**Product**
A six-axis industrial robot arm with a padded safety skin, for handling work beside people.

**Who needs it**
A rental firm supplies robot cells to small factories. Its arms move from site to site, and new users run them into fixtures, people's shoulders and the ends of their travel.

**Performance**
- Payload 10 kg, gripper included.
- Reach 1100 mm, from the base's turning axis to the wrist centre.
- Base swing of at least 300° in all.
- Base turns at 250°/s or more; shoulder and elbow at 200°/s or more.
- Repeatability ±0.05 mm.
- Two-shift pick and place, with full load at full reach in part of each cycle.

**Safety and hard use**
- Contact is sensed along the moving arm from above the shoulder to the wrist, and signalled within 10 ms.
- A damaged piece of skin is changed on site by hand.
- Running a main axis into the end of its travel at full speed and load must leave the arm repairable.
- Robot safety to ISO 10218-1.

**Fits and surroundings**
- Tool face to ISO 9409-1-31.5-4-M5.
- Cell table: six M10 threads on a 130 mm circle.
- Our existing cabinet supplies six 230 V three-phase servo outputs, 24 V, RS-422, a two-channel stop circuit and a 4 mm air line. Everything plugs in at the base.
- At the tool: three double-acting air circuits and an electrical socket, fed from inside the arm.
- At most 70 kg, with everything that bolts to the table.
- Indoors, 5 to 40 °C.

**Making it**
- 300 arms a year.
- The maker is a machine builder with its own foundry. It cannot print soft plastics, nor skin pieces of this size, and the volume only supports simple tooling.

**Design reasoning**

**What the arm has to carry**

I start with the worst pose, the arm stretched level. I split the reach into a 25 mm shoulder offset, a 560 mm upper arm and a forearm of 515 mm with a 35 mm offset: 25 + 560 + √(515² + 35²) = 1101 mm. The tool face lies 80 mm beyond the wrist centre. At the shoulder the payload alone makes 98 N × 1.156 m = 113 Nm. With my estimated link masses the total is about 280 Nm. At the elbow the payload makes 58 Nm, and the total is about 101 Nm. Every kilogram beyond the shoulder counts, so the heavy motors belong low down and the castings are hollow.

**Where the motors sit**

The shoulder can hang on one side of the column or sit in a fork. When the base accelerates a level arm, up to 390 Nm tries to twist the shoulder sideways. On one side, the reducer's own bearing would take all of it. I use a fork, with the reducer on the left and a thin 130 x 146 bearing on the right, 131 mm from the reducer's seat. The twist becomes a pair of forces of about 390 / 0.131 = 3 kN. The 1000 W motor lies across the hub, in line with its reducer, and its tail stands in the hollow bearing journal.

At the elbow an in-line motor does not work. The reducer's back is 93.5 mm from the centre plane, and 96 mm of motor behind it would end at 190 mm. I lay the 400 W motor beside the joint and drive by a 12 mm toothed belt, so the cover ends at 119 mm. The wrist bend has the same layout with a 6 mm belt. Both motors sit on slides with a tension screw.

Base turn and forearm roll have a different problem: the harness must pass through their middle. I use hollow reducers with the motor offset by a spur pair, 40:50 at the base and 25:40 in the forearm. Steel tubes with bores of 30 and 17 mm keep the cables off the spinning shafts. The last axis drives the tool flange in line.

All reducers are strain wave units with crossed roller bearings, because play at the joint goes straight into repeatability. The spur pair stands before the reducer, where its play is divided by 80 at the base and by 50 in the forearm. At the base, 0.1 mm of tooth play on a 37.5 mm radius gives 0.1 / 37.5 / 80 × 1101 = 0.04 mm at the wrist centre when the load reverses.

| Axis | Ratio | Rated / peak, Nm | Speed, °/s |
|---|---|---|---|
| A1 base | 100 | 150 / 390 | 300 |
| A2 shoulder | 120 | 281 / 459 | 225 |
| A3 elbow | 120 | 125 / 217 | 225 |
| A4 roll | 80 | 25 / 56 | 381 |
| A5 bend | 80 | 22 / 43 | 311 |
| A6 flange | 50 | 7 / 23 | 492 |

The fastest motor, at A4, turns 381 / 6 × 80 = 5080 rpm, under its 6000 limit. The shoulder brake holds 4 × 120 = 480 Nm against 280, and the elbow's 1.5 × 120 = 180 against 101. At the wrist bend a payload centred at the tool face needs 98 N × 0.08 m = 8 Nm of the 22. A6's 7 Nm lets the load's centre lie 70 mm off the flange axis.

**Castings for 300 arms**

Cut from solid, the link arm would start as a block of 711 x 180 x 164 mm, about 57 kg. I sand-cast the links in A356, heat-treat them and mill the joints. Walls are 8 mm in the link arm and column and 5 to 6 mm in the forearm and fork. At the shoulder's peak torque the link arm's neck sees under 10 MPa, and under 80 with the crash's 3.6 kNm, against a yield of about 165, so stiffness and clean pouring set the wall. Casting asks for draft, 2 mm of stock on machined faces and even sections. Each link centres on its reducer by a 2 mm recess and is clocked by a diamond pin. At the elbow and the wrist bend the bearing sleeve's pilot is bored through the reducer's seat, so the two stay in line.

Round pieces are turned, lids and slides laser cut, and the belt covers moulded in PC-ABS.

**Stopping at the end of travel**

A1, A2, A3 and A5 have 42CrMo4 pins with polyurethane sleeves, which take a slow overrun. A full-speed run brings far more energy: I estimate 372, 217 and 69 J on the three main axes. There the pin upsets a block of soft aluminium, at the base through a sliding steel dog, with up to 42, 36 and 18 kN, and the block is then renewed. At the shoulder, four 8 mm hardened dowels carry the stop block. I estimate at most 29 kN on the first of them, against 45 kN in shear. Its seat in the cast arm could see 29 kN / (8 × 17 mm) = 213 MPa, over the metal's yield, so the seats have to be worked out too.

**Stopping at a touch**

A sheet of contact switches would need many patches on these double curves, with dead seams between them. I use twelve airtight pads instead, each a 1.6 mm soft PVC hull over open-cell foam. Pressing anywhere raises the pressure inside, and two sensor channels open the two lines of the stop circuit. A pump and a small bleed keep the pad at 400 Pa and show that the sensors live.

An injection-moulding core could not leave a hull through its only opening, 45 x 29 mm. The hulls are therefore rotationally moulded shut, cut open and foamed. Each snaps over a bead on its carrier, and magnets back it elsewhere. The board stays on the arm when a pad comes off. The pads take room: shoulder and elbow travel are limited so that they do not meet the column or each other.

**Cables and air**

Six 4 mm hoses for three gripper circuits would fill a third of the 17 mm tube. One hose goes through, and three valves sit in the fork behind a hatch. The harness twists 170° each way over 335 mm of free length at the base, and 185° over 395 mm in the forearm. It is tied to a bracket on each side of a joint. The resolvers' signal pairs are screened. One earth lead links the castings from base to fork, and a second bonds the wrist.

**Assembly and service**

The base is built in a stand that leaves its underside open, then column, link arm, forearm, fork and wrist follow. The harness is drawn in before the plate, lids and covers close the links. The pads follow. To reach a belt, the pad over it comes off, its board is unplugged, and one cover is undone, with eight or nine screws.

**Check against the brief**

- Reach: met, 1101 mm against 1100. Base swing: met, 340° against 300°.
- Payload: missed at full reach. With its centre at the tool face it loads the shoulder, by my estimated masses, with about 280 Nm of its rated 281, which leaves no margin. A gripper that holds the load 100 mm further out adds 10 Nm and goes over that rating, so it must carry less at full reach. The shoulder needs the next larger reducer, for this and for two shifts; it widens the hub and takes part of the 7.7 kg left under 70. The motor then sets the limit, at 80% efficiency 3.2 × 120 × 0.8 = 307 Nm against 290, so the links must be weighed first.
- Two-shift duty: at risk. The shoulder's 280 Nm is over its reducer's 178 Nm rating at 2000 rpm, and the elbow's 101 is over 87. Held there without end, I estimate 26% and 64% of rated life. If the elbow's average, to be worked out for the real cycle, is above 87 Nm, it needs a larger reducer too. To be tested on real cycles.
- Speed: met at base and elbow, 300 and 225°/s against 250 and 200. The shoulder makes 225 now, but its larger reducer bears only about 4000 rpm on grease, which gives 4000 / 120 × 6 = 200°/s, just the limit: to be checked on the chosen unit. The hardest moves at full load and reach would ask about 494 Nm of the shoulder's 459, so the controller accelerates more gently there.
- Repeatability: to be tested. There are no encoders on the outputs. The other joints' play and wind-up must first be added to the base's 0.04 mm.
- Mass: by estimate 54 + 3.7 + 4.6 = 62.3 kg, to be checked again with the larger reducer, the stronger bearings and the added pad.
- Tool face and table threads: met, M5 threads on 31.5 mm and six M10 holes on 130 mm. The table screws lie under the base, so at each site the plate is bolted down first and the arm is set on it.
- Cabinet: everything plugs in at the base, but brakes, valves and gripper need ten switched 24 V outputs and two inputs, which the brief doesn't list. I ask the buyer for them.
- Tool air and socket: missed at the tool. All three circuits and the socket end under the fork, some 200 mm behind the tool face, so hoses cross the last two axes outside. They must move forward unless the buyer, whom I ask, takes them there.
- Touch within 10 ms: to be tested. I estimate 6.6 ms for the sensor and 2 for the relay. At full swing the wrist covers 5.24 rad/s × 1101 mm × 0.0086 s = 50 mm before the stop circuit opens. The spring brakes need some 40 ms more to grip, in which it coasts another 5.24 × 1101 × 0.04 = 230 mm, so near people the controller caps the speed; the cap has to be measured, and costs cycle time.
- Sensed area: missed in places. The pads run from above the shoulder to the wrist, but with seams of 3 to 8 mm, a 68 x 42 mm window under the fork, an open throat between the elbow pads where the forearm folds in, and a bare strip under and beside the forearm next to the elbow. Column, shoulder hub, wrist body and tool do not sense either. The strip needs a pad of its own, which may cost elbow travel. I ask the buyer whether seams, window and throat may stay.
- Skin changed by hand: met for the pads: a snap and at most four 40 N magnets hold each. The crest pad's cable must first be untaped. Two skin cables loop outside and can be caught. Each loop needs a plug that parts before it drags a hand along, and so opens the stop circuit. The plug's place and parting force have to be worked out.
- End-of-travel crash: missed, and the weakest point; once mended, it has to be tested. At the base, 42 kN × 86 mm = 3.6 kNm passes up the arm, while the side bearings are sized for the drive's 390 Nm. They, the reducers' bearings opposite, and the screws and pins that hold the fork's right side to the column must be sized for this blow, at the shoulder 3.6 / 0.131 = 27 kN, at some cost in mass. The stop pins need hardening, as 42 kN × 4.5 mm on a 12 mm nose makes 1100 MPa in bending, and their threads in the castings must be sized too. After such a crash the joints are opened and inspected. The soft blocks can only be renewed with their joint apart.
- 5 to 40 °C: to be tested. The gear cases have no vent; a 40 K rise makes 101 × 40 / 293 = 14 kPa, and the seals bear 50.
- ISO 10218-1: to be assessed on the finished arm with its controller.
- 300 a year: the processes suit it. Not costed: twelve hull moulds, with the added pad's, and five for PC-ABS have to be priced and kept simple.

Four changes are not in the model below: the larger shoulder reducer, the bearings, screws, pins and their seats for the crash, the pad for the bare strip, and the plugs that part. Every one of them holds up its release, and so does moving the tool's air and socket forward, unless the buyer takes them under the fork.

design.py (build123d, millimetres) builds the pieces and their assembly, and ends with product, the parts list, where each made piece names the folder of its shop programs. Its other words: bodies: what moves as one, the first standing still; joins: how the copies of a body hold; joints: a tree, each at 0 in the pose drawn; couples: gears, screws, belts and cables; order: each copy with the way it comes from, and how far; show: about six seconds of the product at work; stands: false if it is held, hung or bolted down; mounted: what a wall, door or bench holds; yearly: how many are made in a year; spec: the ratings, loads, sizes and flows of such a product; drives: what moves each axis; tools: tool points with their payload; harnesses: wires and cables with their ends, holds and runs, cut to length; tolerances: datums, sizes and fits that matter, by piece. Part 1 of 5:

FILE: design.py
"""Six-axis industrial arm, 10 kg and 1100 mm, in a padded safety skin."""
import math
from bisect import bisect
from collections import defaultdict, namedtuple
from contextlib import contextmanager
from functools import cache
from itertools import accumulate

from build123d import *


# Each link has a frame of its own: x forward, y to the left along the bending axes, z up.
X, Y, Z = Vector(1, 0, 0), Vector(0, 1, 0), Vector(0, 0, 1)

# ---------------------------------------------------------------- axes
SHOULDER_X, SHOULDER_Z = 25, 400
UPPER_ARM, FOREARM, WRIST = 560, 515, 80
ELBOW_OFFSET = 35
POSE = {"A1": 21, "A2": 3, "A3": 29.5, "A4": 0, "A5": 57.5, "A6": 0}  # from upper arm upright, forearm level
# The bare arm runs to 135 at A2 and from -210 to 66 at A3. Its pads would meet the column, the blue ring and each other there, so limits and stops are set to the skin.
TRAVEL = {"A1": (-170, 170), "A2": (-100, 110), "A3": (-207, 51), "A4": (-185, 185), "A5": (-120, 120), "A6": (-350, 350)}
OVERTRAVEL = 1  # from the end of the range to the buffer

# ---------------------------------------------------------------- drive units
Reducer = namedtuple("Reducer", "od flange pcd screws m body depth out_z low bore shaft out_d out_pcd out_screws out_m in_d in_pcd in_m back_pcd back_m")
REDUCER = {
    "A1": Reducer(147, 11, 132, 12, 5, 115, 32.5, 25, 39.5, 36, 44, 97, 72, 12, 6, 54, 45, 4, 100, 5),
    "A2": Reducer(147, 11, 132, 12, 5, 115, 32.5, 25, 35, 16, 44, 97, 72, 12, 6, 0, 0, 0, 100, 5),
    "A3": Reducer(115, 9, 102, 12, 4, 90, 27.5, 21, 33.5, 14, 24, 76, 57, 12, 5, 28, 21, 3, 0, 0),
    "A4": Reducer(95, 8, 84, 12, 3, 74, 25.5, 19, 31.5, 21, 26, 62, 46, 8, 4, 34, 27.5, 3, 60, 3),
    "A5": Reducer(84, 7, 74, 12, 3, 64, 6, 17, 12, 19, 24, 54, 40, 12, 3, 32, 25.5, 3, 0, 0),
    "A6": Reducer(74, 7, 64, 8, 3, 54, 16, 19, 17, 8, 18, 54, 47, 8, 3, 0, 0, 0, 45, 3),
}
Motor = namedtuple("Motor", "frame flange length pilot pcd m shaft shaft_l key rotor rear_sockets")
MOTOR = {
    "1000 W": Motor(80, 8, 114, 70, 90, 5, 16, 26, 5, 50, True),
    "750 W": Motor(80, 8, 92, 70, 90, 5, 16, 26, 5, 50, False),
    "400 W": Motor(60, 7, 96, 50, 70, 4, 14, 25, 5, 36, True),
    "150 W": Motor(40, 5, 82, 30, 46, 3, 8, 20, 3, 23, True),
    "100 W": Motor(40, 5, 64, 30, 46, 3, 8, 18, 3, 23, False),
}
MOTOR_PILOT_H, SOCKET_PITCH = 2.5, 16
Gears = namedtuple("Gears", "axis motor module wheel pinion width case_h case_w neck_w lid_m")
GEARS = {"A1": Gears("A1", "750 W", 1.5, 50, 40, 12, 31, 114, 92, 4), "A4": Gears("A4", "150 W", 1, 40, 25, 8, 24, 68, 42, 3)}
Belt = namedtuple("Belt", "axis motor length width teeth clamps plate")  # clamp screws and plate: from the motor, x toward the joint
BELT = {"A3": Belt("A3", "400 W", 475, 12, 24, ((42, 20), (-42, -12)), (-49, 49, 62)),
        "A5": Belt("A5", "150 W", 325, 6, 26, ((6, 27), (6, -27)), (-21, 23, 64))}
BELT_PITCH, BELT_BACK, BELT_LAND, BELT_GROOVE, BELT_GROOVE_W = 5, 1.17, 0.57, 2.2, 3.3  # HTD 5M
SLIDE_T, ADJUSTER_Z, BLOCK_GAP, BLOCK_SCREWS = 5, 4.5, 8, 14
TIGHT = 0.02  # interference of a locating pin
BOND, FLOAT, SLIDING = 0.06, 0.3, 0.02  # a support bearing's outer ring is set in retaining compound; its inner ring slides on the journal
Pin = namedtuple("Pin", "d length head")  # clocks a link on its reducer; the short head passes between the cheeks of A3 and A5
OUTPUT_PIN = {**dict.fromkeys(("A1", "A2"), Pin(6, 16, 8)), "A4": Pin(4, 12, 6), **dict.fromkeys(("A3", "A5", "A6"), Pin(4, 9, 2.5))}
CASE_LID_T, CASE_DOWEL = 3, 16
FEED_HOLE = 12  # for the grommets of the skin's cables
PILOT = 2  # depth of the recess that centres a link on a reducer's output
Idler = namedtuple("Idler", "bore od width pilot flange pcd m wall")  # support bearing and its sleeve
IDLER = {"A2": Idler(130, 146, 8, 0, 0, 0, 0, 0), "A3": Idler(60, 78, 10, 80, 98, 89, 4, 9), "A5": Idler(40, 52, 7, 54, 70, 62, 3, 7)}
PICK_UP = {"A3": 44, "A5": 28}  # bored with a support bearing's seat, and probed from the other side for the output's pilot
A2_JOURNAL = IDLER["A2"].bore - 0.06  # the middle of f7
SEAL = {"A1": (130, 150, 7), "A2": (150, 158, 4), "A4": (87, 97, 4)}
OIL_SEAL = {"A1": (34, 44, 7), "A4": (20, 26, 4)}  # between a gear case and its guide tube
O_RING, O_CORD, O_GLAND = {"A1": 48, "A4": 31}, 2, 1.5  # between a guide tube's collar and the output face
OIL_M, OIL_RING, OIL_PIPE = 6, (6.2, 10, 1), (9, 48)  # thread of the oil ports; copper ring; extension across and long
OIL_PORT_X, OIL_PORT_Z, OIL_PORT_R = -61, (-8.5, -25), 19  # level and drain in the side of the A1 case; the port in the back of the A4 case
STOP_R = {"A1": 86, "A2": 66, "A3": 59, "A5": 42}
Stop = namedtuple("Stop", "name m thread nose buffer")  # each buffer passes its pin's tapped hole
STOP = {**dict.fromkeys(("A1", "A2"), Stop("Large", 18, 14, 12, 15)), "A3": Stop("Medium", 14, 12, 10, 12), "A5": Stop("Small", 10, 10, 6, 8)}
STOP_DEPTH, BUFFER_Z, BUFFER_H, NOSE_ROOT, THREAD_RELIEF = 8.5, 1, 7, 0.8, (2.2, 2.15)  # the relief: off the diameter, wide
# The buffers take a slow overrun. At full speed and load a main axis upsets a block of soft aluminium, which is then renewed:
# 372, 217 and 69 J in 13, 9 and 6 mm, with 42, 36 and 18 kN at most. Across the arc, high, long.
CRUSH = {"A1": (12, 12, 30), "A2": (10, 12, 20), "A3": (8, 8, 16)}
DOG_T, DOG_FOOT = 12, 24  # the range of A1 leaves room only for a lug, so its blocks lie lower, at the foot of a sliding dog
STOP_BLOCK_T, STOP_BLOCK_W, STOP_BLOCK_SINK = 12, 14, 5
# Hardened dowels, pressed into the link arm, stand through the A2 reducer's flange in the stop block and take the blow; the block's screws only hold it down
STOP_DOWEL_D, STOP_DOWEL_L, STOP_DOWEL_PLACES = 8, 40, (10, 11, 0, 1)  # places on the flange's bolt circle
STOP_DOWEL_PLAY = 0.15  # in the flange, which its pilot centres; it backs the dowels before a screw meets its hole
STOP_DOWEL_DEPTH = STOP_DOWEL_L - REDUCER["A2"].flange - STOP_BLOCK_T
PITCH = {2.5: 0.45, 3: 0.5, 4: 0.7, 5: 0.8, 6: 1, 8: 1.25, 10: 1.5, 12: 1.5, 14: 1.5, 16: 1.5, 18: 1.5}  # fine from M12 on
CLEAR = {3: 3.4, 4: 4.5, 5: 5.5, 6: 6.6, 8: 9, 10: 11}
HEAD = {3: (5.5, 2.5), 4: (7, 3), 5: (8.5, 4), 6: (10, 5), 10: (16, 8)}  # ISO 4762: head, key
COUNTERBORE_M3 = 6.5  # DIN 974-1
PIN_SHANK = {3: 3, 4: 3, 6: 5, 8: 6}  # diamond locating pins, by their heads
STOCK, CAST_EDGE = 2, 2  # on castings: machining stock; radius of the edges that a hand meets

# ---------------------------------------------------------------- base
PLATE, PLATE_T = 222, 12
PLATE_TONGUE = (12, 150)  # under the neck, it carries the gasket behind the sole's opening
TABLE_PCD, TABLE_SINK = 130, 23  # six ISO 10642 M10 into the table, sunk under the harness's loop
FOOT, FOOT_T, FOOT_HOLES, FOOT_BLEND, FOOT_RELIEF = 208, 22, 172, 5, 5
DRUM_R, BASE_H, BASE_WALL = 102, 216, 10
A1_SEAT, A1_DECK = 175, 162  # top and underside of the deck that carries the reducer
NECK_X, NECK_W, NECK_H = -150, 168, 200
NECK_ROOM, OIL_WALL = 150, 10.4  # the neck's width inside, and its wall at the oil ports
BOX_X, BOX_Z, BOX_W, BOX_H, BOX_R, BOX_FLANGE = -256, 111, 140, 152, 10, 6
BOX_SCREWS = [(y, z) for y in (-77, 77) for z in (40, 110, 180)]
PANEL_Z, PANEL_W, PANEL_H, PANEL_T = 131, 132, 92, 4
PANEL_SCREWS = [(y, z) for y in (-60, 60) for z in (-40, 40)]
MOTOR_SOCKET_AT, MOTOR_SOCKET_SCREWS = (-12, -17), [(u, v) for u in (-35, 35) for v in (-12, 12)]
ROUND_SOCKETS = {"data": (-38, 19), "skin": (-12, 19), "tool": (14, 19)}
AIR_AT, EARTH_AT = (40, 19), (42, -17)
RDC, RDC_HOLES, RDC_Z, STANDOFF = (116, 50), (108, 42), 152, 8
RING_R, RING_BORE, RING_Z = 143, 108, (203, 214, 241, 257)
RING_SEAM = 70

# ---------------------------------------------------------------- column: z, rear, front, half width, fullness
COLUMN_ROWS = [(215, -101, 101, 101, 2), (232, -101, 100, 102, 2), (260, -90, 82, 105, 2.5), (290, -72, 61, 112, 4.2), (312, -64, 60, 119, 5.5),
               (338, -60, 80, 125, 6.5), (368, -59, 102, 129, 7), (400, -59, 109, 130, 7), (484, -59, 109, 130, 7)]
CHEEK_R, CHEEK_Y, FLOOR_Z, SILL_Z, COVER_Y, WINDOW_R = 84, 55, 290, 228, 72, 8
SILL_SCOOP = (58, 254, 18)  # the window's mouth runs out over the front wall: back, bottom, radius
COVER_FLANK, COVER_CREASE = [(106, 238), (103.5, 262), (108, 290), (117, 338), (125, 400), (125, 490)], 12  # y and z along the cover's flat; radius round it
A2_SEAT = 81
HAUNCH_Z = 345  # the core rises so far behind the A2 recess, which keeps the walls even there
CHEEK_BOLTS, CHEEK_DOWELS = [(-48, 240), (42, 240), (-52, 274), (40, 272)], [(-60, 257), (50, 256)]
CHEEK_JACKS = [(-38, 257), (35, 256)]
COLUMN_COVER_SCREWS = [(25, 469), (38, 292), (-44, 294)]
CAP_D, CAP_Y, CAP_SCREWS = 106, 124, 96

# ---------------------------------------------------------------- link arm: z, rear, front, half width, fullness
LINK_ROWS = [(30, -66, 66, 80, 5), (65, -54, 48, 80, 5), (105, -46, 38, 80, 5), (150, -46, 40, 80, 5), (260, -45, 45, 80, 5), (375, -43, 43, 80, 5), (424, -43, 43, 80, 5)]
HUB_R, HUB_Y, HUB_CLEAR_R, LINK_SIDE, LINK_WALL = 82, 54, 95, 78, 8
HUB_RELIEF = (-32, 92, 21)  # x, z, radius: lets the arm lean back past the column until the crush block is spent
SKIN_FEED, ELBOW_BRACKET_AT, CHEEK_EARTH_AT = (0, 120), (-136, 17), {"A3": (-135, -22), "A5": (-52, 22)}
CHEEK_BOND_AT, CHEEK_BRACKET_AT = (-50, -24), (-63, 11)  # in the fork
Cheek = namedtuple("Cheek", "big small span inner face cover screws")  # outline: two radii and their distance; levels along y
ELBOW_CHEEK, ELBOW_BEVEL = Cheek(69, 47, 200, 48, 90, 119, 8), 1.5
FORK_CHEEK = Cheek(51, 42, 100, 40, 54, 80, 9)
COVER_WALL, COVER_SEAT, COVER_EDGE = 2.5, 2.5, 9
FLUTE, FLUTE_BACK, FLUTE_ROOT = 8.8, 12.4, 0.7  # a cover screw's flute: width outside and inside the cover, radius round the seat

# ---------------------------------------------------------------- arm: x, bottom, top, half width, fullness
ARM_ROWS = [(-70, -58, 90, 46.4, 5), (10, -58, 90, 46.4, 5), (60, -46, 91, 46.4, 6), (120, -27, 92, 46.4, 6), (170, -25, 92, 48, 6),
            (245, -25, 92, 55, 4.5), (285, -23, 92, 56, 2.8), (311, -21, 91, 56, 2)]
ARM_SIDE, ARM_HUB_R, ARM_TOP, ARM_END, ARM_WALL, A4_SEAT = 47, 69, 84, 309, 5, 293
ARM_HATCH, ARM_LID, LID_T = (118, 244, 35), (24, 286, 40), 3
ARM_LID_SCREWS = [(x, y) for x in (32, 106, 253) for y in (-28, 28)]
DECK_T, FOREARM_BRACKET_AT, A4_NOTCH_R, CLAMPING_FLAT = 7, (66, -8), 56, 68.8

# ---------------------------------------------------------------- fork and wrist, from the wrist centre
FORK_ROWS = [(-207, -55, 55, 55, 2), (-192, -55, 55, 55, 2.6), (-170, -55, 55, 55, 4.5), (-120, -55, 55, 55, 5), (-70, -52, 52, 55, 5)]
FORK_END, FORK_TOP, FORK_WALL, CROTCH_X, CROTCH_HOLE = -205, 50, 5, -70, 58
Hatch = namedtuple("Hatch", "x opening lid screws")
HATCH = {1: Hatch(-143, (42, 58), (60, 70), (51, 50)), -1: Hatch(-131, (66, 72), (84, 83), (75, 50))}  # above for the board, below for the valves
IO_BOARD, IO_HOLES = (38, 54), [(-15, -23), (15, 23)]
VALVE, VALVE_PITCH, VALVE_BASE, VALVE_INLET = (10, 58, 16), 11, (36, 52, 14), 10  # a 10 mm 5/2 valve with its coil; the sub-base, and what it stands out for the inlet
VALVES_AT, VALVE_SCREWS, TOOL_SOCKET_AT = (12, 0), [(-13, 0), (13, 0)], (-20, 0)
AIR_OUTLETS = [(u * VALVE_PITCH, v) for u in (-1, 0, 1) for v in (-10, 10)]
WRIST_R, WRIST_SIDE, NOSE_R, A6_SEAT = 50, 39, 38, 51
GUARD_R, GUARD_SCREW_X = 60, 0
GUARD_WALL, GUARD_RIB = 3.5, 14  # hollow between its rims and a middle rib
GUARD_BUSH = (4.5, 8, 3.2, 4)  # shank and flange across, height under and over the flange
TOOL_PCD, TOOL_PILOT, TOOL_BORE, TOOL_BORE_DEPTH = 31.5, 40, 20, 6  # ISO 9409-1-31.5-4-M5, with three more threads
TOOL_COLLAR, TOOL_COLLAR_T = 58, 6.5

# ---------------------------------------------------------------- skin
HULL, PAD_GAP, PAD_EDGE, SEAM = 1.6, 6, 5, 1.5  # wall, room beneath, edge radius, half of a seam
LINK_PAD, LINK_PAD_ROOM = (178, 214), (108, 168)
LOWER_PAD_Z, UPPER_PAD_Z, BACK_TONGUE = (60, 99, 214), (220, 376, 402), 42
UPPER_PAD_BACK, SLEEVE_SWEEP = 362, (506, 494, 85)  # room for the forearm's pads as it folds: height; two heights and y
ELBOW_PAD_AT, ELBOW_PAD_SPAN, ELBOW_PAD_ROOM = 568, 212, (72, 305)
ELBOW_PAD_ROWS = [(40, 99, 80), (62, 101, 83), (84, 101, 84), (104, 99, 82), (120, 95, 77), (133, 88, 68), (141, 79, 58), (144, 70, 48)]  # y, upper and lower radius
ELBOW_LIP, ELBOW_LIP_TILT = 58, 6
ARM_PAD, ARM_PAD_ROOM = (166, 166), 120
CREST_R, CREST_OVER, CREST_HOLLOW = 112, 14, (90, 108)  # the crest runs over into a hollow: room for the link arm when the forearm folds right back
CREST_PAD_X, REAR_SLEEVE_X, FRONT_SLEEVE_X = 146, (112, 218), (226, 308)
BELLY_PAD_X, BELLY_PAD, BELLY_SEAT = (116, 308), (116, 16), -25.5  # under the forearm: chord and height of its section, level of its seats
FORK_PAD_ROWS = [(-204, -82, 83, 83, 3.6), (-160, -82, 90, 97, 3.8), (-110, -80, 92, 106, 4), (-60, -77, 82, 108, 4.2), (4, -76, 76, 108, 4.5), (83, -76, 76, 108, 4.5)]
FORK_PAD_LIP, DISH_BLEND = 56, 12
SCOOP, SCOOP_BLEND = (-68, 69, 60), 10  # over the crotch: its lowest point, x and z, and its radius
CARRIER, CARRIER_R, CARRIER_H, CARRIER_SCREWS, PAD_BOARD, PAD_BOARD_T = (45, 29), 5, 12.5, 16, (41, 25), 1
LEDGE, LEDGE_Z, LIP_Z, GASKET_T = 3.5, 7.6, 9, 2  # the hull's lip lies on a gasket on the carrier's ledge
MAGNET_D, MAGNET_H = 16, 5
PUMP, PUMP_AT, PUMP_LIFT, PUMP_PORT, PUMP_PINS = (20, 20, 3), (-9, -2.2), 2.8, 2, [(-18, 6.6), (-16, 6.6)]  # on a pad's board
BLEED_AT, BLEED = (11.4, 0), (3, 0.8)  # a 0.1 jet in a second port of the board: its head across and high
TOOL_WINDOW = (68, 42)  # in the fork pads, under the valves' outlets and the gripper socket
LAMP_AT = (-13, 9.4)  # on a pad's board


# ================================================================ shapes that many pieces use
def on(way, point=(0, 0, 0), along=None):
    """The place at a point whose z looks the given way."""
    return Plane(Vector(point), x_dir=along or (Y if abs(way.X) > 0.99 else X), z_dir=way).location


def circle(pcd, count, start=0):
    return [(pcd / 2 * math.cos(a), pcd / 2 * math.sin(a)) for a in (math.radians(start + 360 * k / count) for k in range(count))]


def corners(w, h):
    return [(u * w / 2, v * h / 2) for u in (-1, 1) for v in (-1, 1)]


def spots(place, points, z=0):
    return [place * Pos(u, v, z) for u, v in points]


def rod(place, d, z0, z1):
    return Solid.make_cylinder(d / 2, z1 - z0, Plane(place * Pos(0, 0, z0)))


def cone(place, d, z0, z1, draft=1.5):
    """A drafted boss: d across at z1, growing toward z0."""
    return Solid.make_cone(d / 2 + (z1 - z0) * math.tan(math.radians(draft)), d / 2, z1 - z0, Plane(place * Pos(0, 0, z0)))


def block(xs, ys, zs, r=0, along=Axis.Z):
    xs, ys, zs = sorted(xs), sorted(ys), sorted(zs)
    box = Solid.make_box(xs[1] - xs[0], ys[1] - ys[0], zs[1] - zs[0], Plane((xs[0], ys[0], zs[0])))
    return box.fillet(r, box.edges().filter_by(along) if along else box.edges()) if r else box


def prism(place, sketch, z0, z1, draft=0, edge=0):
    with BuildPart() as solid:
        extrude(sketch, amount=z1 - z0, dir=Z, taper=draft)
        if edge:
            fillet(solid.edges().group_by(Axis.Z)[-1], edge)
    return solid.solid().moved(place * Pos(0, 0, z0))


def oblong(w, h, r, at=(0, 0)):
    with BuildSketch() as sketch:
        with Locations(at):
            RectangleRounded(w, h, r)
    return sketch.sketch


def egg(big, small, span):
    """Two arcs and their tangents: the big one about the origin, the small one at x = -span."""
    s = (big - small) / span
    c = math.sqrt(1 - s * s)
    with BuildSketch() as sketch:
        with BuildLine():
            head = ThreePointArc((-big * s, -big * c), (big, 0), (-big * s, big * c))
            tail = ThreePointArc((-span - small * s, small * c), (-span - small, 0), (-span - small * s, -small * c))
            Line(head @ 1, tail @ 0)
            Line(tail @ 1, head @ 0)
        make_face()
    return sketch.sketch


def cushion(w, h, crown_w, crown_h, r):
    """A rounded outline whose four sides are crowned."""
    a, b = w / 2 - crown_w, h / 2 - crown_h
    with BuildSketch() as sketch:
        with BuildLine():
            for s in (1, -1):
                ThreePointArc((s * a, -s * b), (s * w / 2, 0), (s * a, s * b))
                ThreePointArc((s * a, s * b), (0, s * h / 2), (-s * a, s * b))
        make_face()
        fillet(sketch.vertices(), r)
    return sketch.sketch


def profile(*points):
    """Half a section through a round piece: diameter, z."""
    with BuildSketch(Plane.XZ) as sketch:
        with BuildLine():
            Polyline(*[(d / 2, z) for d, z in points], close=True)
        make_face()
    return sketch.sketch


def sharp(shape):
    """The edges at which two faces meet at an angle."""
    sides = defaultdict(list)
    for face in shape.faces():
        for edge in face.edges():
            sides[edge].append(face.normal_at(edge @ 0.5))
    return [edge for edge, normals in sides.items() if len(normals) == 2 and normals[0].get_angle(normals[1]) > 20]


def section(x, y0, y1, half_z, n, slope):
    """A full oval across x. n: 2 an ellipse, 6 nearly square. Both halves lean in from the parting by the draft."""
    y, half, edges = (y0 + y1) / 2, (y1 - y0) / 2, []
    for high in (half_z, -half_z):
        lean = min(slope * half_z, 0.6 * half)
        turns = [k * math.pi / 400 for k in range(401)]
        rise = [abs(math.sin(t)) ** (2 / n) if 0 < k < 400 else 0 for k, t in enumerate(turns)]
        fine = [(y + (half - lean * r) * math.copysign(abs(math.cos(t)) ** (2 / n), math.cos(t)), high * r) for t, r in zip(turns, rise)]
        run = [0, *accumulate(math.dist(a, b) for a, b in zip(fine, fine[1:]))]
        marks = [(bisect(run, s := run[-1] * k / 12) - 1, s) for k in range(1, 12)]
        points = [fine[0], *([a + (b - a) * (s - run[i]) / (run[i + 1] - run[i]) for a, b in zip(fine[i], fine[i + 1])] for i, s in marks), fine[-1]]
        ways = [Vector(0, -lean, way * high).normalized() * (run[-1] / 12) for way in (1, -1)]
        edges.append(Edge.make_spline([Vector(x, *p) for p in points], ways, parameters=list(range(13)), scale=False))
    return Wire(edges)


def barrel(row, depth):
    """The rows that close an end as a barrel with eased edges."""
    x, y0, y1, half_z, n = row
    y, half = (y0 + y1) / 2, (y1 - y0) / 2
    return [(x + depth * (1 - math.sqrt(1 - f * f)), y - half * f, y + half * f, half_z * (1 - 0.35 * (1 - f) ** 3), n)
            for f in (0.12, 0.2, 0.3, 0.4, 0.5, 0.6, 0.7, 0.8, 0.87, 0.93, 0.97, 0.99)]


def even(rows, count=24):
    """Rows at even steps, on curves that pass through the given ones and never overshoot them."""
    steps = [math.hypot(b[0] - a[0], max(abs(v - u) for u, v in zip(a[1:4], b[1:4]))) for a, b in zip(rows, rows[1:])]
    rates = [[(v - u) / h for u, v in zip(a, b)] for a, b, h in zip(rows, rows[1:], steps)]
    slopes = [rates[0], *([2 * p * q / (p + q) if p * q > 0 else 0 for p, q in zip(a, b)] for a, b in zip(rates, rates[1:])), rates[-1]]
    out = []
    for i in range(count):
        s, k = i * sum(steps) / (count - 1), 0
        while k < len(steps) - 1 and s > steps[k]:
            s, k = s - steps[k], k + 1
        t, h = s / steps[k], steps[k]
        out.append([(1 + 2 * t) * (1 - t) ** 2 * a + t * (1 - t) ** 2 * h * p + t * t * (3 - 2 * t) * b + t * t * (t - 1) * h * q
                    for a, b, p, q in zip(rows[k], rows[k + 1], slopes[k], slopes[k + 1])])
    return out


UPRIGHT, LYING = Plane((0, 0, 0), Z, Y), Plane((0, 0, 0), X, -Y)


def body(rows, at, wall=0, start=0, end=0, inset=0, draft=1.5):
    """A smooth solid through the rows; with wall, the room inside it. start, end: radius of a barrel there; inset shortens square ends."""
    rows = [(x, y0 + wall, y1 - wall, half - wall, n) for x, y0, y1, half, n in rows]
    first, last = (rows[0][0] + (wall if start else inset), *rows[0][1:]), (rows[-1][0] - (wall if end else inset), *rows[-1][1:])
    rows = (barrel(first, start - wall) if start else [first]) + rows[1:-1] + (barrel(last, wall - end)[::-1] if end else [last])
    return Solid.make_loft([at * section(*row, math.tan(math.radians(draft))) for row in even(rows)])


# ================================================================ where things sit in their links
SEAT = {"A1": on(Z, (0, 0, A1_SEAT)), "A2": on(Y, (0, A2_SEAT, 0), Z),
        "A3": on(-Y, (0, ARM_SIDE - PILOT + REDUCER["A3"].out_z, UPPER_ARM), Z), "A4": on(X, (A4_SEAT, 0, ELBOW_OFFSET), Z),
        "A5": on(-Y, (0, WRIST_SIDE - PILOT + REDUCER["A5"].out_z, 0)), "A6": on(X, (A6_SEAT, 0, 0))}  # each reducer, in the link that holds its housing
OUTPUT = {"A1": on(Z, (0, 0, A1_SEAT + REDUCER["A1"].out_z)), "A2": on(Y, (SHOULDER_X, A2_SEAT + REDUCER["A2"].out_z, SHOULDER_Z), Z),
          "A3": on(-Y, (0, ARM_SIDE - PILOT, 0)), "A4": on(X, (FORK_END + PILOT, 0, 0), Z),
          "A5": on(-Y, (0, WRIST_SIDE - PILOT, 0)), "A6": on(X, (A6_SEAT + REDUCER["A6"].out_z, 0, 0))}  # its output face, in the other link
OUTPUT_GRIP = {"A1": 11, "A2": 8, "A3": 8.5, "A4": 10.5, "A5": 8, "A6": 3.5}  # metal under the output screws' heads


def elbow_side(side, y=0):
    return on(Y * side, (0, side * y, UPPER_ARM), Z)


def fork_side(side, y=0):
    return on(Y * side, (0, side * y, 0))


# The carrier under each pad; the left elbow pad is the right one turned about its link
STATION = {"Lower pad": on(-Y, (0, -LINK_SIDE, 160), -X), "Left lower pad": on(Y, (0, LINK_SIDE, 160)),
           "Right upper pad": on(-Y, (0, -LINK_SIDE, 244)), "Left upper pad": on(Y, (0, LINK_SIDE, 244), -X),
           "Elbow pad": elbow_side(-1, ELBOW_CHEEK.cover) * Pos(-82, 0), "Crest pad": on(Z, (66, 0, ARM_TOP + LID_T), -X),
           "Rear sleeve pad": on(Z, (186, 0, ARM_TOP + LID_T), Y), "Front sleeve pad": on(Z, (271, 0, ARM_TOP + LID_T), Y), "Belly pad": on(-Z, (262, 0, BELLY_SEAT), -X),
           "Right fork pad": fork_side(-1, FORK_CHEEK.cover) * Pos(-50, 0), "Left fork pad": fork_side(1, FORK_CHEEK.cover) * Pos(-50, 0)}
LINK_MAGNET_Y, LINK_MAGNET_Z = 15, {"Lower pad": (130, 195), "Left lower pad": (130, 195), "Right upper pad": (238, 340), "Left upper pad": (238, 340)}
SLEEVE_MAGNET_X, SLEEVE_MAGNET_Z, CREST_BACK = {"Rear sleeve pad": 168, "Front sleeve pad": 262}, 20, -78
# The seats of the magnets that hold and back each pad, with its carrier at two to five places
MAGNETS = {**{name: [on(s * X, (s * (LINK_PAD_ROOM[0] / 2 - PAD_GAP), math.copysign(LINK_MAGNET_Y, STATION[name].position.Y), z)) for s in (1, -1) for z in levels]
              for name, levels in LINK_MAGNET_Z.items()},
           **{name: [on(s * Y, (x, s * (ARM_PAD_ROOM / 2 - PAD_GAP), SLEEVE_MAGNET_Z)) for s in (1, -1)] for name, x in SLEEVE_MAGNET_X.items()},
           "Crest pad": [*spots(STATION["Crest pad"], [(-60, -27), (-60, 27)]), on(-X, (CREST_BACK + PAD_GAP, 14, 2))], "Belly pad": spots(STATION["Belly pad"], [(92, -18), (92, 18)]),
           "Elbow pad": spots(STATION["Elbow pad"], [(116, 0), (-128, 0)]), **{name: spots(STATION[name], [(78, 0)]) for name in ("Right fork pad", "Left fork pad")}}


# ================================================================ skin: each form gives the pad, or with w its foam core
def link_pad_section(w, room=LINK_PAD_ROOM[1]):
    with BuildSketch() as sketch:
        add(cushion(LINK_PAD[0] - 2 * w, LINK_PAD[1] - 2 * w, 7, 5, 38 - w))
        RectangleRounded(LINK_PAD_ROOM[0] + 2 * w, room + 2 * w, 20 + w, mode=Mode.SUBTRACT)
        with Locations((0, -SEAM - w)):
            Rectangle(300, 300, align=(Align.CENTER, Align.MIN), mode=Mode.SUBTRACT)
    return sketch.sketch


@cache
def lower_pad(w=0):
    tongue, hem, top = LOWER_PAD_Z
    with BuildSketch(Plane.YZ) as cheek_room:
        Polygon((-150, 0), (-20 + w, 0), (-60 + w, hem + w), (-150, hem + w), align=None)
        fillet(cheek_room.vertices().group_by(Axis.Y)[-1].sort_by(Axis.X)[-1], 14 + w)
    with BuildSketch(Plane.XZ.offset(BACK_TONGUE - w)) as column_room:  # the arm leans back with its tongue between the cheeks, and the hem rises over them
        with Locations((w / 5, hem + w)):
            Polygon((0, -hem), (0, 0), (-48, 0), (-120, 29), (-120, -hem), align=None)
        fillet(column_room.vertices().sort_by_distance((-48, hem))[0], 30)
    with BuildPart() as pad:
        add(prism(Pos(), link_pad_section(w), tongue + w, top - w))
        extrude(cheek_room.sketch, amount=120, both=True, mode=Mode.SUBTRACT)
        extrude(column_room.sketch, amount=120, dir=-Y, mode=Mode.SUBTRACT)
        fillet(pad.edges().sort_by_distance((-72, -BACK_TONGUE, hem + 10))[0], 14 + w)
        fillet(sharp(pad.part), PAD_EDGE - w)
        add(rod(on(Y), 2 * (HUB_R + 7 + w), -100, 10), mode=Mode.SUBTRACT)
    return pad.part


@cache
def left_lower_pad(w=0):
    with BuildPart() as pad:
        mirror(lower_pad(w), about=Plane.XZ)
    return pad.part


@cache
def right_upper_pad(w=0):
    low, throat, top = UPPER_PAD_Z
    tail, (side, horns) = ELBOW_PAD_ROWS[2][2] + 4, ELBOW_PAD_ROOM
    with BuildSketch() as elbow_room:
        with Locations((-ELBOW_PAD_SPAN, 0)):
            Circle(tail)
        add(oblong(400, 300, 20, (horns - ELBOW_PAD_AT + 200, 0)))
        offset(amount=2 * PAD_EDGE)
        offset(amount=w - 2 * PAD_EDGE)  # out and back, which rounds the horns
    with BuildPart() as pad:
        add(prism(Pos(), link_pad_section(w, 2 * (LINK_SIDE + LIP_Z)), low + w, top - w))  # its whole inner wall lies at the gasket's level
        add(rod(on(X, (0, 0, throat + 70)), 2 * (70 + w), 0, 120), mode=Mode.SUBTRACT)  # the forearm folds in here
        add(block((-120, 0), (-120, 0), (UPPER_PAD_BACK - w, 500)), mode=Mode.SUBTRACT)
        fillet(sharp(pad.part), PAD_EDGE - w)
        add(prism(on(Y, (0, 0, ELBOW_PAD_AT), Z), elbow_room.sketch, -150, w - side, edge=6 + w), mode=Mode.SUBTRACT)
        fillet(sharp(pad.part), PAD_EDGE - 1 - w)
    return pad.part


@cache
def left_upper_pad(w=0):
    with BuildPart() as pad:
        mirror(right_upper_pad(w), about=Plane.XZ)
    return pad.part


def elbow_lip(w=0):
    return Plane(elbow_side(-1, ELBOW_LIP + w) * Rot(0, ELBOW_LIP_TILT, 0))


def cheek_room(cheek, place, w):
    """What a pad leaves free round a cheek and its cover."""
    return prism(place, egg(cheek.big + PAD_GAP + w, cheek.small + PAD_GAP + w, cheek.span), -10, cheek.cover + PAD_GAP + w, edge=12 + w)


@cache
def elbow_pad(w=0):
    rows = ELBOW_PAD_ROWS
    leans = [math.atan2(a[1] - b[1], b[0] - a[0]) for a, b in zip(rows[:1] + rows, rows[1:] + rows[-1:])]
    (high, low, side), lip = SLEEVE_SWEEP, lambda z: ((z - UPPER_ARM) * math.tan(math.radians(ELBOW_LIP_TILT)) - ELBOW_LIP, z)
    with BuildSketch(Plane.YZ) as forearm_room:
        Polygon((0, 700), lip(700), lip(high), (-side, low), (-side, 200), (0, 200), align=None)
        fillet(forearm_room.vertices(), 9)
        if w:
            offset(amount=w)
    with BuildPart() as pad:
        loft([on(-Y, (0, w * math.sin(lean) - y, ELBOW_PAD_AT), Z) * egg(big - w * math.cos(lean), small - w * math.cos(lean), ELBOW_PAD_SPAN).face()
              for (y, big, small), lean in zip(rows, leans)])
        extrude(forearm_room.sketch, amount=120, both=True, mode=Mode.SUBTRACT)
        add(cheek_room(ELBOW_CHEEK, elbow_side(-1), w), mode=Mode.SUBTRACT)
        fillet([edge for edge in sharp(pad.part) if edge.center().Y > -100], PAD_EDGE - w)
    return pad.part


@cache
def crest_pad(w=0):
    top, under = ELBOW_OFFSET + ARM_PAD[1] / 2 - w, ARM_TOP + LID_T + PAD_GAP + w
    with BuildPart() as pad:
        with BuildSketch(Plane.XZ):
            with BuildLine():
                back = CenterArc((8, top + w - CREST_R), CREST_R - w, 180, -90 - CREST_OVER)
                hollow = TangentArc(back @ 1, (CREST_PAD_X, top - 3), tangent=back % 1)
                Polyline(hollow @ 1, (CREST_PAD_X, -50), ((back @ 0).X, -50), back @ 0)
            make_face()
            add(oblong(400, 400, 80 + w, (CREST_BACK + 200 - w, under - 200)), mode=Mode.SUBTRACT)
            with Locations((CREST_PAD_X - w, -20 + w)):
                Rectangle(400, 400, align=(Align.MAX, Align.MIN), mode=Mode.INTERSECT)
        extrude(amount=ARM_SIDE - 1 - w, both=True)
        fillet(sharp(pad.part), 7 - w)
    return pad.part


def sleeve_section(w):
    with BuildSketch() as sketch:
        add(cushion(ARM_PAD[0] - 2 * w, ARM_PAD[1] - 2 * w, 9, 5, 19 - w))
        add(oblong(ARM_PAD_ROOM + 2 * w, 300, 20 + w, (0, ARM_TOP + LID_T + PAD_GAP + w - ELBOW_OFFSET - 150)), mode=Mode.SUBTRACT)
        with Locations((0, -64 + w)):
            Rectangle(300, 100, align=(Align.CENTER, Align.MAX), mode=Mode.SUBTRACT)
        fillet(sketch.vertices().group_by(Axis.Y)[0], PAD_EDGE - 0.5 - w)
    return sketch.sketch


@cache
def rear_sleeve_pad(w=0):
    with BuildPart() as pad:
        add(prism(on(X, (0, 0, ELBOW_OFFSET)), sleeve_section(w), 0, REAR_SLEEVE_X[1] - w))
        add(rod(on(Y, (REAR_SLEEVE_X[0] + 150, 0, 62)), 2 * (150 - w), -100, 100), mode=Mode.INTERSECT)
        fillet(sharp(pad.part), PAD_EDGE - 1 - w)
        add(block((0, CREST_PAD_X + 3 + w), (-ARM_SIDE - w, ARM_SIDE + w), (0, 200), 8 + w), mode=Mode.SUBTRACT)
    return pad.part


@cache
def front_sleeve_pad(w=0):
    with BuildPart() as pad:
        add(prism(on(X, (0, 0, ELBOW_OFFSET)), sleeve_section(w), FRONT_SLEEVE_X[0] + w, FRONT_SLEEVE_X[1] - w))
        fillet(sharp(pad.part), PAD_EDGE - 1 - w)
    return pad.part


@cache
def belly_pad(w=0):
    """Shuts the sleeves below, on the side that leads in a downward stroke; its crown fits the throat of the upper pads."""
    (chord, high), top = BELLY_PAD, BELLY_SEAT - PAD_GAP
    with BuildSketch() as crown:
        with BuildLine():
            arc = ThreePointArc((-chord / 2, top), (0, top - high), (chord / 2, top))
            Line(arc @ 1, arc @ 0)
        make_face()
        fillet(crown.vertices(), PAD_EDGE)
        if w:
            offset(amount=-w)
    with BuildPart() as pad:
        add(prism(on(X), crown.sketch, BELLY_PAD_X[0] + w, BELLY_PAD_X[1] - w))
        fillet(sharp(pad.part), PAD_EDGE - 1 - w)
    return pad.part


def fork_pad_rooms(w):
    return [block((-260, CROTCH_X + 10), (-61 - w, 61 + w), (-60 - w, 60 + w), 24 + w, Axis.X), cheek_room(FORK_CHEEK, fork_side(-1), w),
            prism(Pos(HATCH[-1].x, 0), oblong(TOOL_WINDOW[0] + 2 * w, TOOL_WINDOW[1] + 2 * w, 10 + w), -120, 0)]


def wrist_room(w):
    return block((CROTCH_X - 2 - w, 200), (-FORK_PAD_LIP - w, 100), (-200, 200), 20 + w)


def fork_pad_scoop(w):
    x, z, r = SCOOP
    return Solid.make_sphere(r + w).rotate(Axis.X, 90).rotate(Axis.Y, -90).moved(Pos(x, 0, z + r))


@cache
def right_fork_pad(w=0):
    side = FORK_PAD_ROWS[-1][3]
    with BuildPart() as pad:
        add(body(FORK_PAD_ROWS, LYING, w, end=76, inset=w, draft=0))
        add(block((-300, 200), (-SEAM - w, 200), (-200, 200)), mode=Mode.SUBTRACT)
        add(fork_pad_scoop(w), mode=Mode.SUBTRACT)
        fillet([edge for edge in sharp(pad.part) if edge.bounding_box().min.Z > FORK_TOP and edge.center().Y < -PAD_EDGE], SCOOP_BLEND - w)
        add(wrist_room(w), mode=Mode.SUBTRACT)
        fillet([edge for edge in sharp(pad.part) if edge.bounding_box().max.X < FORK_PAD_ROWS[1][0]], PAD_EDGE - 1 - w)
        fillet([edge for edge in sharp(pad.part) if edge.bounding_box().min.X > CROTCH_X - 10 and edge.center().Y < -PAD_EDGE], PAD_EDGE - w)  # lip round the wrist
        for room in fork_pad_rooms(w):
            add(room, mode=Mode.SUBTRACT)
        loft([fork_side(-1, y - w) * egg(r + w / 3, r - 8 + w / 3, 70).face() for y, r in ((side - 7, 30), (side + 3, 46))], mode=Mode.SUBTRACT)  # dish in the flank
        fillet([edge for edge in sharp(pad.part) if edge.bounding_box().max.Y < 13 - side], DISH_BLEND)
        if w > 0:
            fillet(sharp(pad.part), w)  # the melt rounds the hull's inside corners
    return pad.part


@cache
def left_fork_pad(w=0):
    with BuildPart() as pad:
        mirror(right_fork_pad(w), about=Plane.XZ)
    return pad.part


PAD_FORM = {"Lower pad": lower_pad, "Left lower pad": left_lower_pad, "Right upper pad": right_upper_pad, "Left upper pad": left_upper_pad, "Elbow pad": elbow_pad, "Crest pad": crest_pad,
            "Rear sleeve pad": rear_sleeve_pad, "Front sleeve pad": front_sleeve_pad, "Belly pad": belly_pad, "Right fork pad": right_fork_pad, "Left fork pad": left_fork_pad}


def carrier_recess(name, w):
    """Sinks a pad's inner wall to the level of the gasket."""
    return prism(STATION[name], oblong(CARRIER[0] + 18 + 2.8 * w, CARRIER[1] + 18 + 2.8 * w, 14 + 1.4 * w), PAD_GAP - 1, LIP_Z + w, 45)


@cache
def pad_body(name, w=0):
    return joined([PAD_FORM[name](w)], [] if "upper" in name else [carrier_recess(name, w)])


def pad_opening():
    """The only opening in a hull; it snaps over the carrier's bead."""
    return oblong(*CARRIER, CARRIER_R)


def foam_plug(name):
    """The room that the foam leaves for the carrier, and the well by which the board's lamp lights the hull."""
    return [prism(STATION[name], pad_opening(), PAD_GAP, CARRIER_H + 2), cone(STATION[name] * Pos(*LAMP_AT), 7, CARRIER_H, 36, 1)]


def make_pad_hull(name):
    with BuildPart() as hull:
        add(pad_body(name))
        add(prism(STATION[name], pad_opening(), PAD_GAP, CARRIER_H), mode=Mode.SUBTRACT)
        add(pad_body(name, HULL), mode=Mode.SUBTRACT)
    return hull.part


def make_pad_core(name):
    """Open-cell foam, so that a touch anywhere reaches the sensors; it is poured into the finished hull."""
    with BuildPart() as core:
        add(pad_body(name, HULL))
        for room in foam_plug(name):
            add(room, mode=Mode.SUBTRACT)
    return core.part


def drum_radius(z):
    return DRUM_R - (z - FOOT_T) * math.tan(math.radians(1))


def make_ring_half():
    """Half of the foam collar over the A1 gap; its hem is stuck to the base."""
    hem, low, shoulder, top = RING_Z
    with BuildPart() as ring:
        with BuildSketch(Plane.XZ) as cut:
            Polygon((drum_radius(hem), hem), (RING_BORE - 2, hem), (RING_BORE - 2, low), (RING_R, low), (RING_R, shoulder + 3), (RING_BORE + 12, top),
                    (RING_BORE, top), (RING_BORE, low + 3), (RING_BORE - 4, low + 3), (RING_BORE - 4, low), (drum_radius(low), low), align=None)
            fillet([v for v in cut.vertices() if v.X > RING_BORE + 1], 7)
        revolve(axis=Axis.Z, revolution_arc=180)
    return ring.part


def make_shoulder_filler():
    """The foam wedge that keeps fingers out from under the link arm's hub."""
    with BuildPart() as filler:
        with BuildSketch(Plane.XZ) as side:
            Polygon((-48, 0), (50, 0), (47, 22), (10, 22), (-14, 9), (-48, 3), align=None)
            fillet(side.vertices().group_by(Axis.Y)[-1], 6)
        extrude(amount=CHEEK_Y - WINDOW_R, both=True)
    return filler.part


def make_wrist_guard():
    """Half of the blue wrap of the wrist body."""
    with BuildPart() as guard:
        add(rod(on(Y), 2 * GUARD_R, -WRIST_SIDE, WRIST_SIDE))
        fillet(guard.edges().filter_by(GeomType.CIRCLE), 4)
        add(rod(on(X), 2 * NOSE_R + 10, 0, A6_SEAT + 10))
        add(block((-100, 100), (-WRIST_SIDE + 0.5, WRIST_SIDE - 0.5), (0.1, 100)), mode=Mode.INTERSECT)
        add([rod(on(Y), 2 * WRIST_R + 3, -50, 50), rod(on(X), 2 * NOSE_R + 1, 0, 80)], mode=Mode.SUBTRACT)
        add([rod(on(s), 2 * (GUARD_R - GUARD_WALL), GUARD_RIB / 2, WRIST_SIDE - GUARD_WALL - 1) for s in (Y, -Y)], mode=Mode.SUBTRACT)
        screw = on(Z, (GUARD_SCREW_X, 0, WRIST_R - 1))
        shank, flange, under, over = GUARD_BUSH
        add(rod(screw, flange + 3, 0, over))
        add([rod(screw, shank, 0, 20), rod(screw, flange + 0.2, under + 0.6, 20)], mode=Mode.SUBTRACT)
    return guard.part


@cache
def column_skin(wall=0):
    return body(COLUMN_ROWS, UPRIGHT, wall, end=CHEEK_R, inset=wall)


# ================================================================ machined features
# kind: face, bore, seat (a bore to H7 with a lead-in), line (a bore to H7 made through the seat before it), mouth (a lead-in alone), spigot, groove, pocket, outline,
# back (spot face from behind), tap, drill, ream, spot. places: the mouths, z toward the tool.
# more: a face's outline, a spigot's cleared diameter, a groove's width, a pocket's outline, the bore of a back face, a drilled or reamed hole's countersink, or "through".
Cut = namedtuple("Cut", "kind note places d depth more over", defaults=(0, 0, None, 4))
LEAD_IN, EDGE_BREAK = 0.5, 0.3  # the programs break the milled edges that a hand meets

def cutters(cuts):
    """The metal that the cuts take away, one list for each cut."""
    for cut in cuts:
        d, depth, taken = cut.d, cut.depth, []
        for place in cut.places:
            if cut.kind == "face":
                taken.append(prism(place, cut.more or oblong(1400, 1400, 1), 0, cut.over + 20))
            elif cut.kind == "pocket":
                taken.append(prism(place, cut.more, -depth, cut.over))
            elif cut.kind == "outline":
                taken.append(prism(place, Face(oblong(1400, 1400, 1).wire(), [cut.more.wire()]), -depth, cut.over))
            elif cut.kind == "back":
                taken.append(rod(place, d, -depth - cut.over, -depth))
            elif cut.kind in ("seat", "mouth", "spigot", "groove") or (cut.kind, bool(cut.more)) in (("tap", False), ("drill", True), ("ream", True)):
                if cut.kind == "mouth":
                    outline = profile((0, -2 * LEAD_IN), (d - 2 * LEAD_IN, -2 * LEAD_IN), (d + 2 * LEAD_IN, 0), (d + 2 * LEAD_IN, 0.1), (0, 0.1))
                elif cut.kind == "groove":
                    outline = profile((d - cut.more, -depth), (d + cut.more, -depth), (d + cut.more, cut.over), (d - cut.more, cut.over))
                elif cut.kind in ("drill", "ream"):
                    outline = profile((0, -depth), (d, -depth), (d, (d - cut.more) / 2), (cut.more, 0), (cut.more, 0.1), (0, 0.1))
                elif cut.kind == "seat":
                    outline = profile((0, -depth), (d, -depth), (d, -LEAD_IN), (d + 2 * LEAD_IN, 0), (d + 2 * LEAD_IN, 0.1), (0, 0.1))
                elif cut.kind == "spigot":
                    outline = profile((d, -depth), (cut.more, -depth), (cut.more, cut.over), (d - 2 * LEAD_IN, cut.over), (d - 2 * LEAD_IN, 0), (d, -LEAD_IN))
                else:
                    core, run_out = round(d - PITCH[d], 1), 2 * PITCH[d]
                    outline = profile((0, -depth - run_out), (core, -depth - run_out), (core, -depth), (d, -depth), (d, 0.1), (0, 0.1))
                taken.append(Solid.revolve(outline.face(), 360, Axis.Z).moved(place))
            else:
                taken.append(rod(place, d, -depth - (3 * PITCH[d] if cut.kind == "tap" else 0), cut.over if cut.kind in ("bore", "line", "spot") else 0.1))
        yield taken


def machined(outer, rooms, cuts):
    """A casting or block, less its cored rooms, less each machined feature in turn."""
    with BuildPart() as piece:
        add(outer)
        for room in rooms:
            add(room, mode=Mode.SUBTRACT)
        for taken in cutters(cuts):
            add(taken, mode=Mode.SUBTRACT)
    return piece.part


def joined(parts, less=(), within=None):
    with BuildPart() as whole:
        for part in parts:
            add(part)
        if within:
            add(within, mode=Mode.INTERSECT)
        for part in less:
            add(part, mode=Mode.SUBTRACT)
    return whole.part


def bolt_circle(axis):
    return circle(REDUCER[axis].pcd, REDUCER[axis].screws, 180 / REDUCER[axis].screws * (axis == "A2"))


def flange_screws(axis):
    return [p for k, p in enumerate(bolt_circle(axis)) if axis != "A2" or k not in STOP_DOWEL_PLACES]


def stop_dowels():
    """The outer two stand right behind the crush blocks."""
    return [bolt_circle("A2")[k] for k in STOP_DOWEL_PLACES]


def stop_block_screws():
    """One between each two dowels."""
    return [circle(REDUCER["A2"].pcd, REDUCER["A2"].screws)[k] for k in STOP_DOWEL_PLACES[1:]]


def output_screws(axis):
    return circle(REDUCER[axis].out_pcd, REDUCER[axis].out_screws)


FLIP = Rot(180, 0, 0)


def output_cuts(axis):
    """The recess, bolt circle and pin hole by which a link sits on a reducer's output."""
    r, face = REDUCER[axis], OUTPUT[axis] * FLIP
    return [Cut("seat", f"{axis} output pilot", [face * Pos(0, 0, PILOT)], r.out_d, PILOT),
            Cut("drill", f"{axis} output screws", spots(face, output_screws(axis)), CLEAR[r.out_m], OUTPUT_GRIP[axis] + STOCK + 1), output_pin_cut(axis, OUTPUT[axis])]


def output_pin(axis):
    """Between two screws of the output face, with x pointing away from the pilot."""
    r = REDUCER[axis]
    return Rot(0, 0, 180 / r.out_screws) * Pos(r.out_pcd / 2, 0)


def output_pin_cut(axis, face):
    d, length, head = OUTPUT_PIN[axis]
    return Cut("ream", f"{axis} output pin", [face * output_pin(axis) * FLIP], PIN_SHANK[d], max(length - head, OUTPUT_GRIP[axis]) + 2.5)


def gauge_notch(axis, place, depth, long=12, wide=5):
    """One of the two notches across a joint that take the mastering key when the axis stands at zero."""
    return Cut("pocket", f"{axis} mastering notch", [place], 0.8 * wide, depth, oblong(long, wide, 0.44 * wide))


def guide_tube_cuts(axis, spot_face):
    t, face = TUBE[axis], [OUTPUT[axis] * FLIP]
    return [Cut("bore", "harness way", face, t.lip, OUTPUT_GRIP[axis] + 2.5), Cut("seat", "guide tube seat", face, t.collar, collar_h(axis)),
            Cut("back", f"{axis} screw heads", face, spot_face, OUTPUT_GRIP[axis], t.lip, 3)]


def buffer_d(axis):
    return STOP[axis].buffer


def groove_w(axis):
    return buffer_d(axis) + 1


def swing(axis):
    """From the middle of the range to the stop."""
    return (TRAVEL[axis][1] - TRAVEL[axis][0]) / 2 + OVERTRAVEL


def subtended(axis, length):
    return math.degrees(math.asin(length / STOP_R[axis]))


def crush_angle(axis):
    """From the middle of the range to the middle of a crush block."""
    across, _, long = CRUSH[axis]
    if axis == "A1":
        return 180 - subtended(axis, DOG_FOOT / 2) - subtended(axis, long / 2)
    return swing(axis) + subtended(axis, (long + buffer_d(axis)) / 2)


def groove_end(axis):
    """From the middle of the range to the centre of a groove's round end, on which the buffer or the crush block's corners bear."""
    if axis not in CRUSH:
        return swing(axis) - subtended(axis, 0.5)
    across, _, long = CRUSH[axis]
    r, corner = STOP_R[axis], math.hypot(STOP_R[axis] + across / 2, long / 2)
    beyond = math.degrees(math.asin(long / 2 / corner) - math.acos((r ** 2 + corner ** 2 - groove_w(axis) ** 2 / 4) / (2 * r * corner)))
    return crush_angle(axis) + (-beyond if axis == "A1" else beyond)


def crush_places(axis):
    """From the floor of a stop's track; y of each runs along the block."""
    return [Rot(0, 0, s * crush_angle(axis)) * Pos(STOP_R[axis], 0) for s in (1, -1)]


def arc_slot(axis, start, end):
    with BuildSketch() as slot:
        SlotArc(Edge.make_circle(STOP_R[axis], start_angle=start, end_angle=end), groove_w(axis))
    return slot.sketch


def stop_groove(axis):
    """The arc in which a stop buffer runs."""
    return Cut("pocket", f"{axis} stop groove", [TRACK[axis] * Pos(0, 0, STOP_DEPTH)], buffer_d(axis), STOP_DEPTH, arc_slot(axis, -groove_end(axis), groove_end(axis)))


# The floor of each stop's track, in the link that has no pin; x points to the middle of the range.
TRACK = {"A1": on(Z, (0, 0, BASE_H - STOP_DEPTH - CRUSH["A1"][1]), -Y), "A2": SEAT["A2"] * Pos(0, 0, REDUCER["A2"].flange) * Rot(0, 0, 180),
         "A3": on(-Y, (0, STOP_DEPTH - ARM_SIDE, 0)) * Rot(0, 0, sum(TRAVEL["A3"]) / 2 - 90), "A5": on(-Y, (0, STOP_DEPTH - WRIST_SIDE, 0), -X)}
STOP_PIN = {"A1": on(-Z, (0, -STOP_R["A1"], BASE_H + 1)), "A2": OUTPUT["A2"] * Rot(0, 0, sum(TRAVEL["A2"]) / 2) * Pos(-STOP_R["A2"], 0, 0) * FLIP,
            "A3": elbow_side(-1, ELBOW_CHEEK.inner) * Pos(-STOP_R["A3"], 0) * FLIP, "A5": fork_side(-1, FORK_CHEEK.inner) * Pos(-STOP_R["A5"], 0) * FLIP}


def stop_boss(axis):
    return rod(STOP_PIN[axis], STOP[axis].m / 2 + 14, -STOP[axis].thread - STOCK, 0)


def stop_pin_cuts(axis, over, room=4):
    s = STOP[axis]
    mouth = [STOP_PIN[axis] * Pos(0, 0, -s.thread) * FLIP]
    return [Cut("bore", f"{axis} stop pin head", mouth, s.m + room, 0, over=over), Cut("tap", f"{axis} stop pin", mouth, s.m, s.thread + STOCK * (axis in BELT), "through")]


def cover_screws(cheek):
    """Evenly spaced round the rim, one of them at the tip."""
    rim = egg(cheek.big - 4.8, cheek.small - 4.8, cheek.span).wire()
    tip = rim.param_at_point((cheek.big - 4.8, 0, 0))
    return [(round(p.X, 1), round(p.Y, 1)) for p in (rim @ ((tip + k / cheek.screws) % 1) for k in range(cheek.screws))]


def belt_span(belt):
    return (belt.length - belt.teeth * BELT_PITCH) / 2


def block_screws(belt):
    return [(belt.plate[1] + BLOCK_GAP + 3, v * BLOCK_SCREWS / 2) for v in (-1, 1)]


def cheek_cuts(axis, cheek, side, *brackets):
    """Both cheeks of a fork: reducer and belt stage on the left, support bearing and harness on the right.
    The sleeve's pilot and flange seat are cut through the reducer's seat, so that they lie in line with it."""
    r, belt, idler = REDUCER[axis], BELT[axis], IDLER[axis]
    floor, slide = cheek.inner + idler.wall, side(1, cheek.face) * Pos(-belt_span(belt), 0)
    return [*(Cut("face", "cover face", [side(s, cheek.face)], more=oblong(520, 200, 1)) for s in (1, -1)),
            Cut("bore", "reducer flange room", [side(1, cheek.face)], r.od + 1, cheek.face - floor),
            Cut("seat", f"{axis} reducer seat", [side(1, floor)], r.body, idler.wall + STOCK + 1),
            Cut("tap", f"{axis} reducer screws", spots(side(1, floor), flange_screws(axis)), r.m, idler.wall + STOCK, "through"),
            Cut("tap", "slide clamps", spots(slide, belt.clamps), 4, 12), Cut("tap", "tension block", spots(slide, block_screws(belt)), 3, 8, "through" * (axis == "A3")),
            Cut("line", "sleeve pilot", [side(1, -cheek.inner)], idler.pilot, idler.wall + STOCK + 1),
            Cut("back", "sleeve flange", [side(1, -cheek.inner)], idler.flange + 1, idler.wall, idler.pilot, 6), Cut("mouth", "sleeve pilot", [side(-1, floor)], idler.pilot, idler.wall),
            Cut("tap", "sleeve screws", spots(side(-1, floor), circle(idler.pcd, 4, 45)), idler.m, idler.wall + STOCK, "through"),
            *stop_pin_cuts(axis, 6), Cut("tap", "harness screws", spots(side(-1, floor + STOCK), [CHEEK_EARTH_AT[axis], *brackets]), 4, idler.wall + STOCK, "through"),
            *(Cut("tap", "cover screws", spots(side(s, cheek.face), cover_screws(cheek)), 4, 9) for s in (1, -1))]


def cheek_slabs(cheek, side, milled, bevel=0):
    """Both cheeks, with stock on their inner faces as far from the axis as these are milled; bevel: what milling leaves of a cast chamfer round them."""
    grow = (cheek.face - cheek.inner) * math.tan(math.radians(1.2))
    with BuildPart() as slab:
        add(prism(Pos(), egg(cheek.big + grow, cheek.small + grow, cheek.span), cheek.inner - STOCK, cheek.face + STOCK, 1.2))
        if bevel:
            chamfer(slab.edges().group_by(Axis.Z)[0], STOCK + bevel)
        add(block((-400, -milled), (-100, 100), (0, cheek.inner)), mode=Mode.SUBTRACT)
    return [slab.solid().moved(side(s)) for s in (1, -1)]


def gap_cut(cheek, mouths, milled):
    """The inner faces of a fork, half from each side; x of each mouth points out of the fork."""
    return Cut("pocket", "inner faces of the cheeks", mouths, 20, cheek.big + 2.5, oblong(cheek.big + 14 + milled, 2 * cheek.inner, 10.5, ((cheek.big + 14 - milled) / 2, 0)))
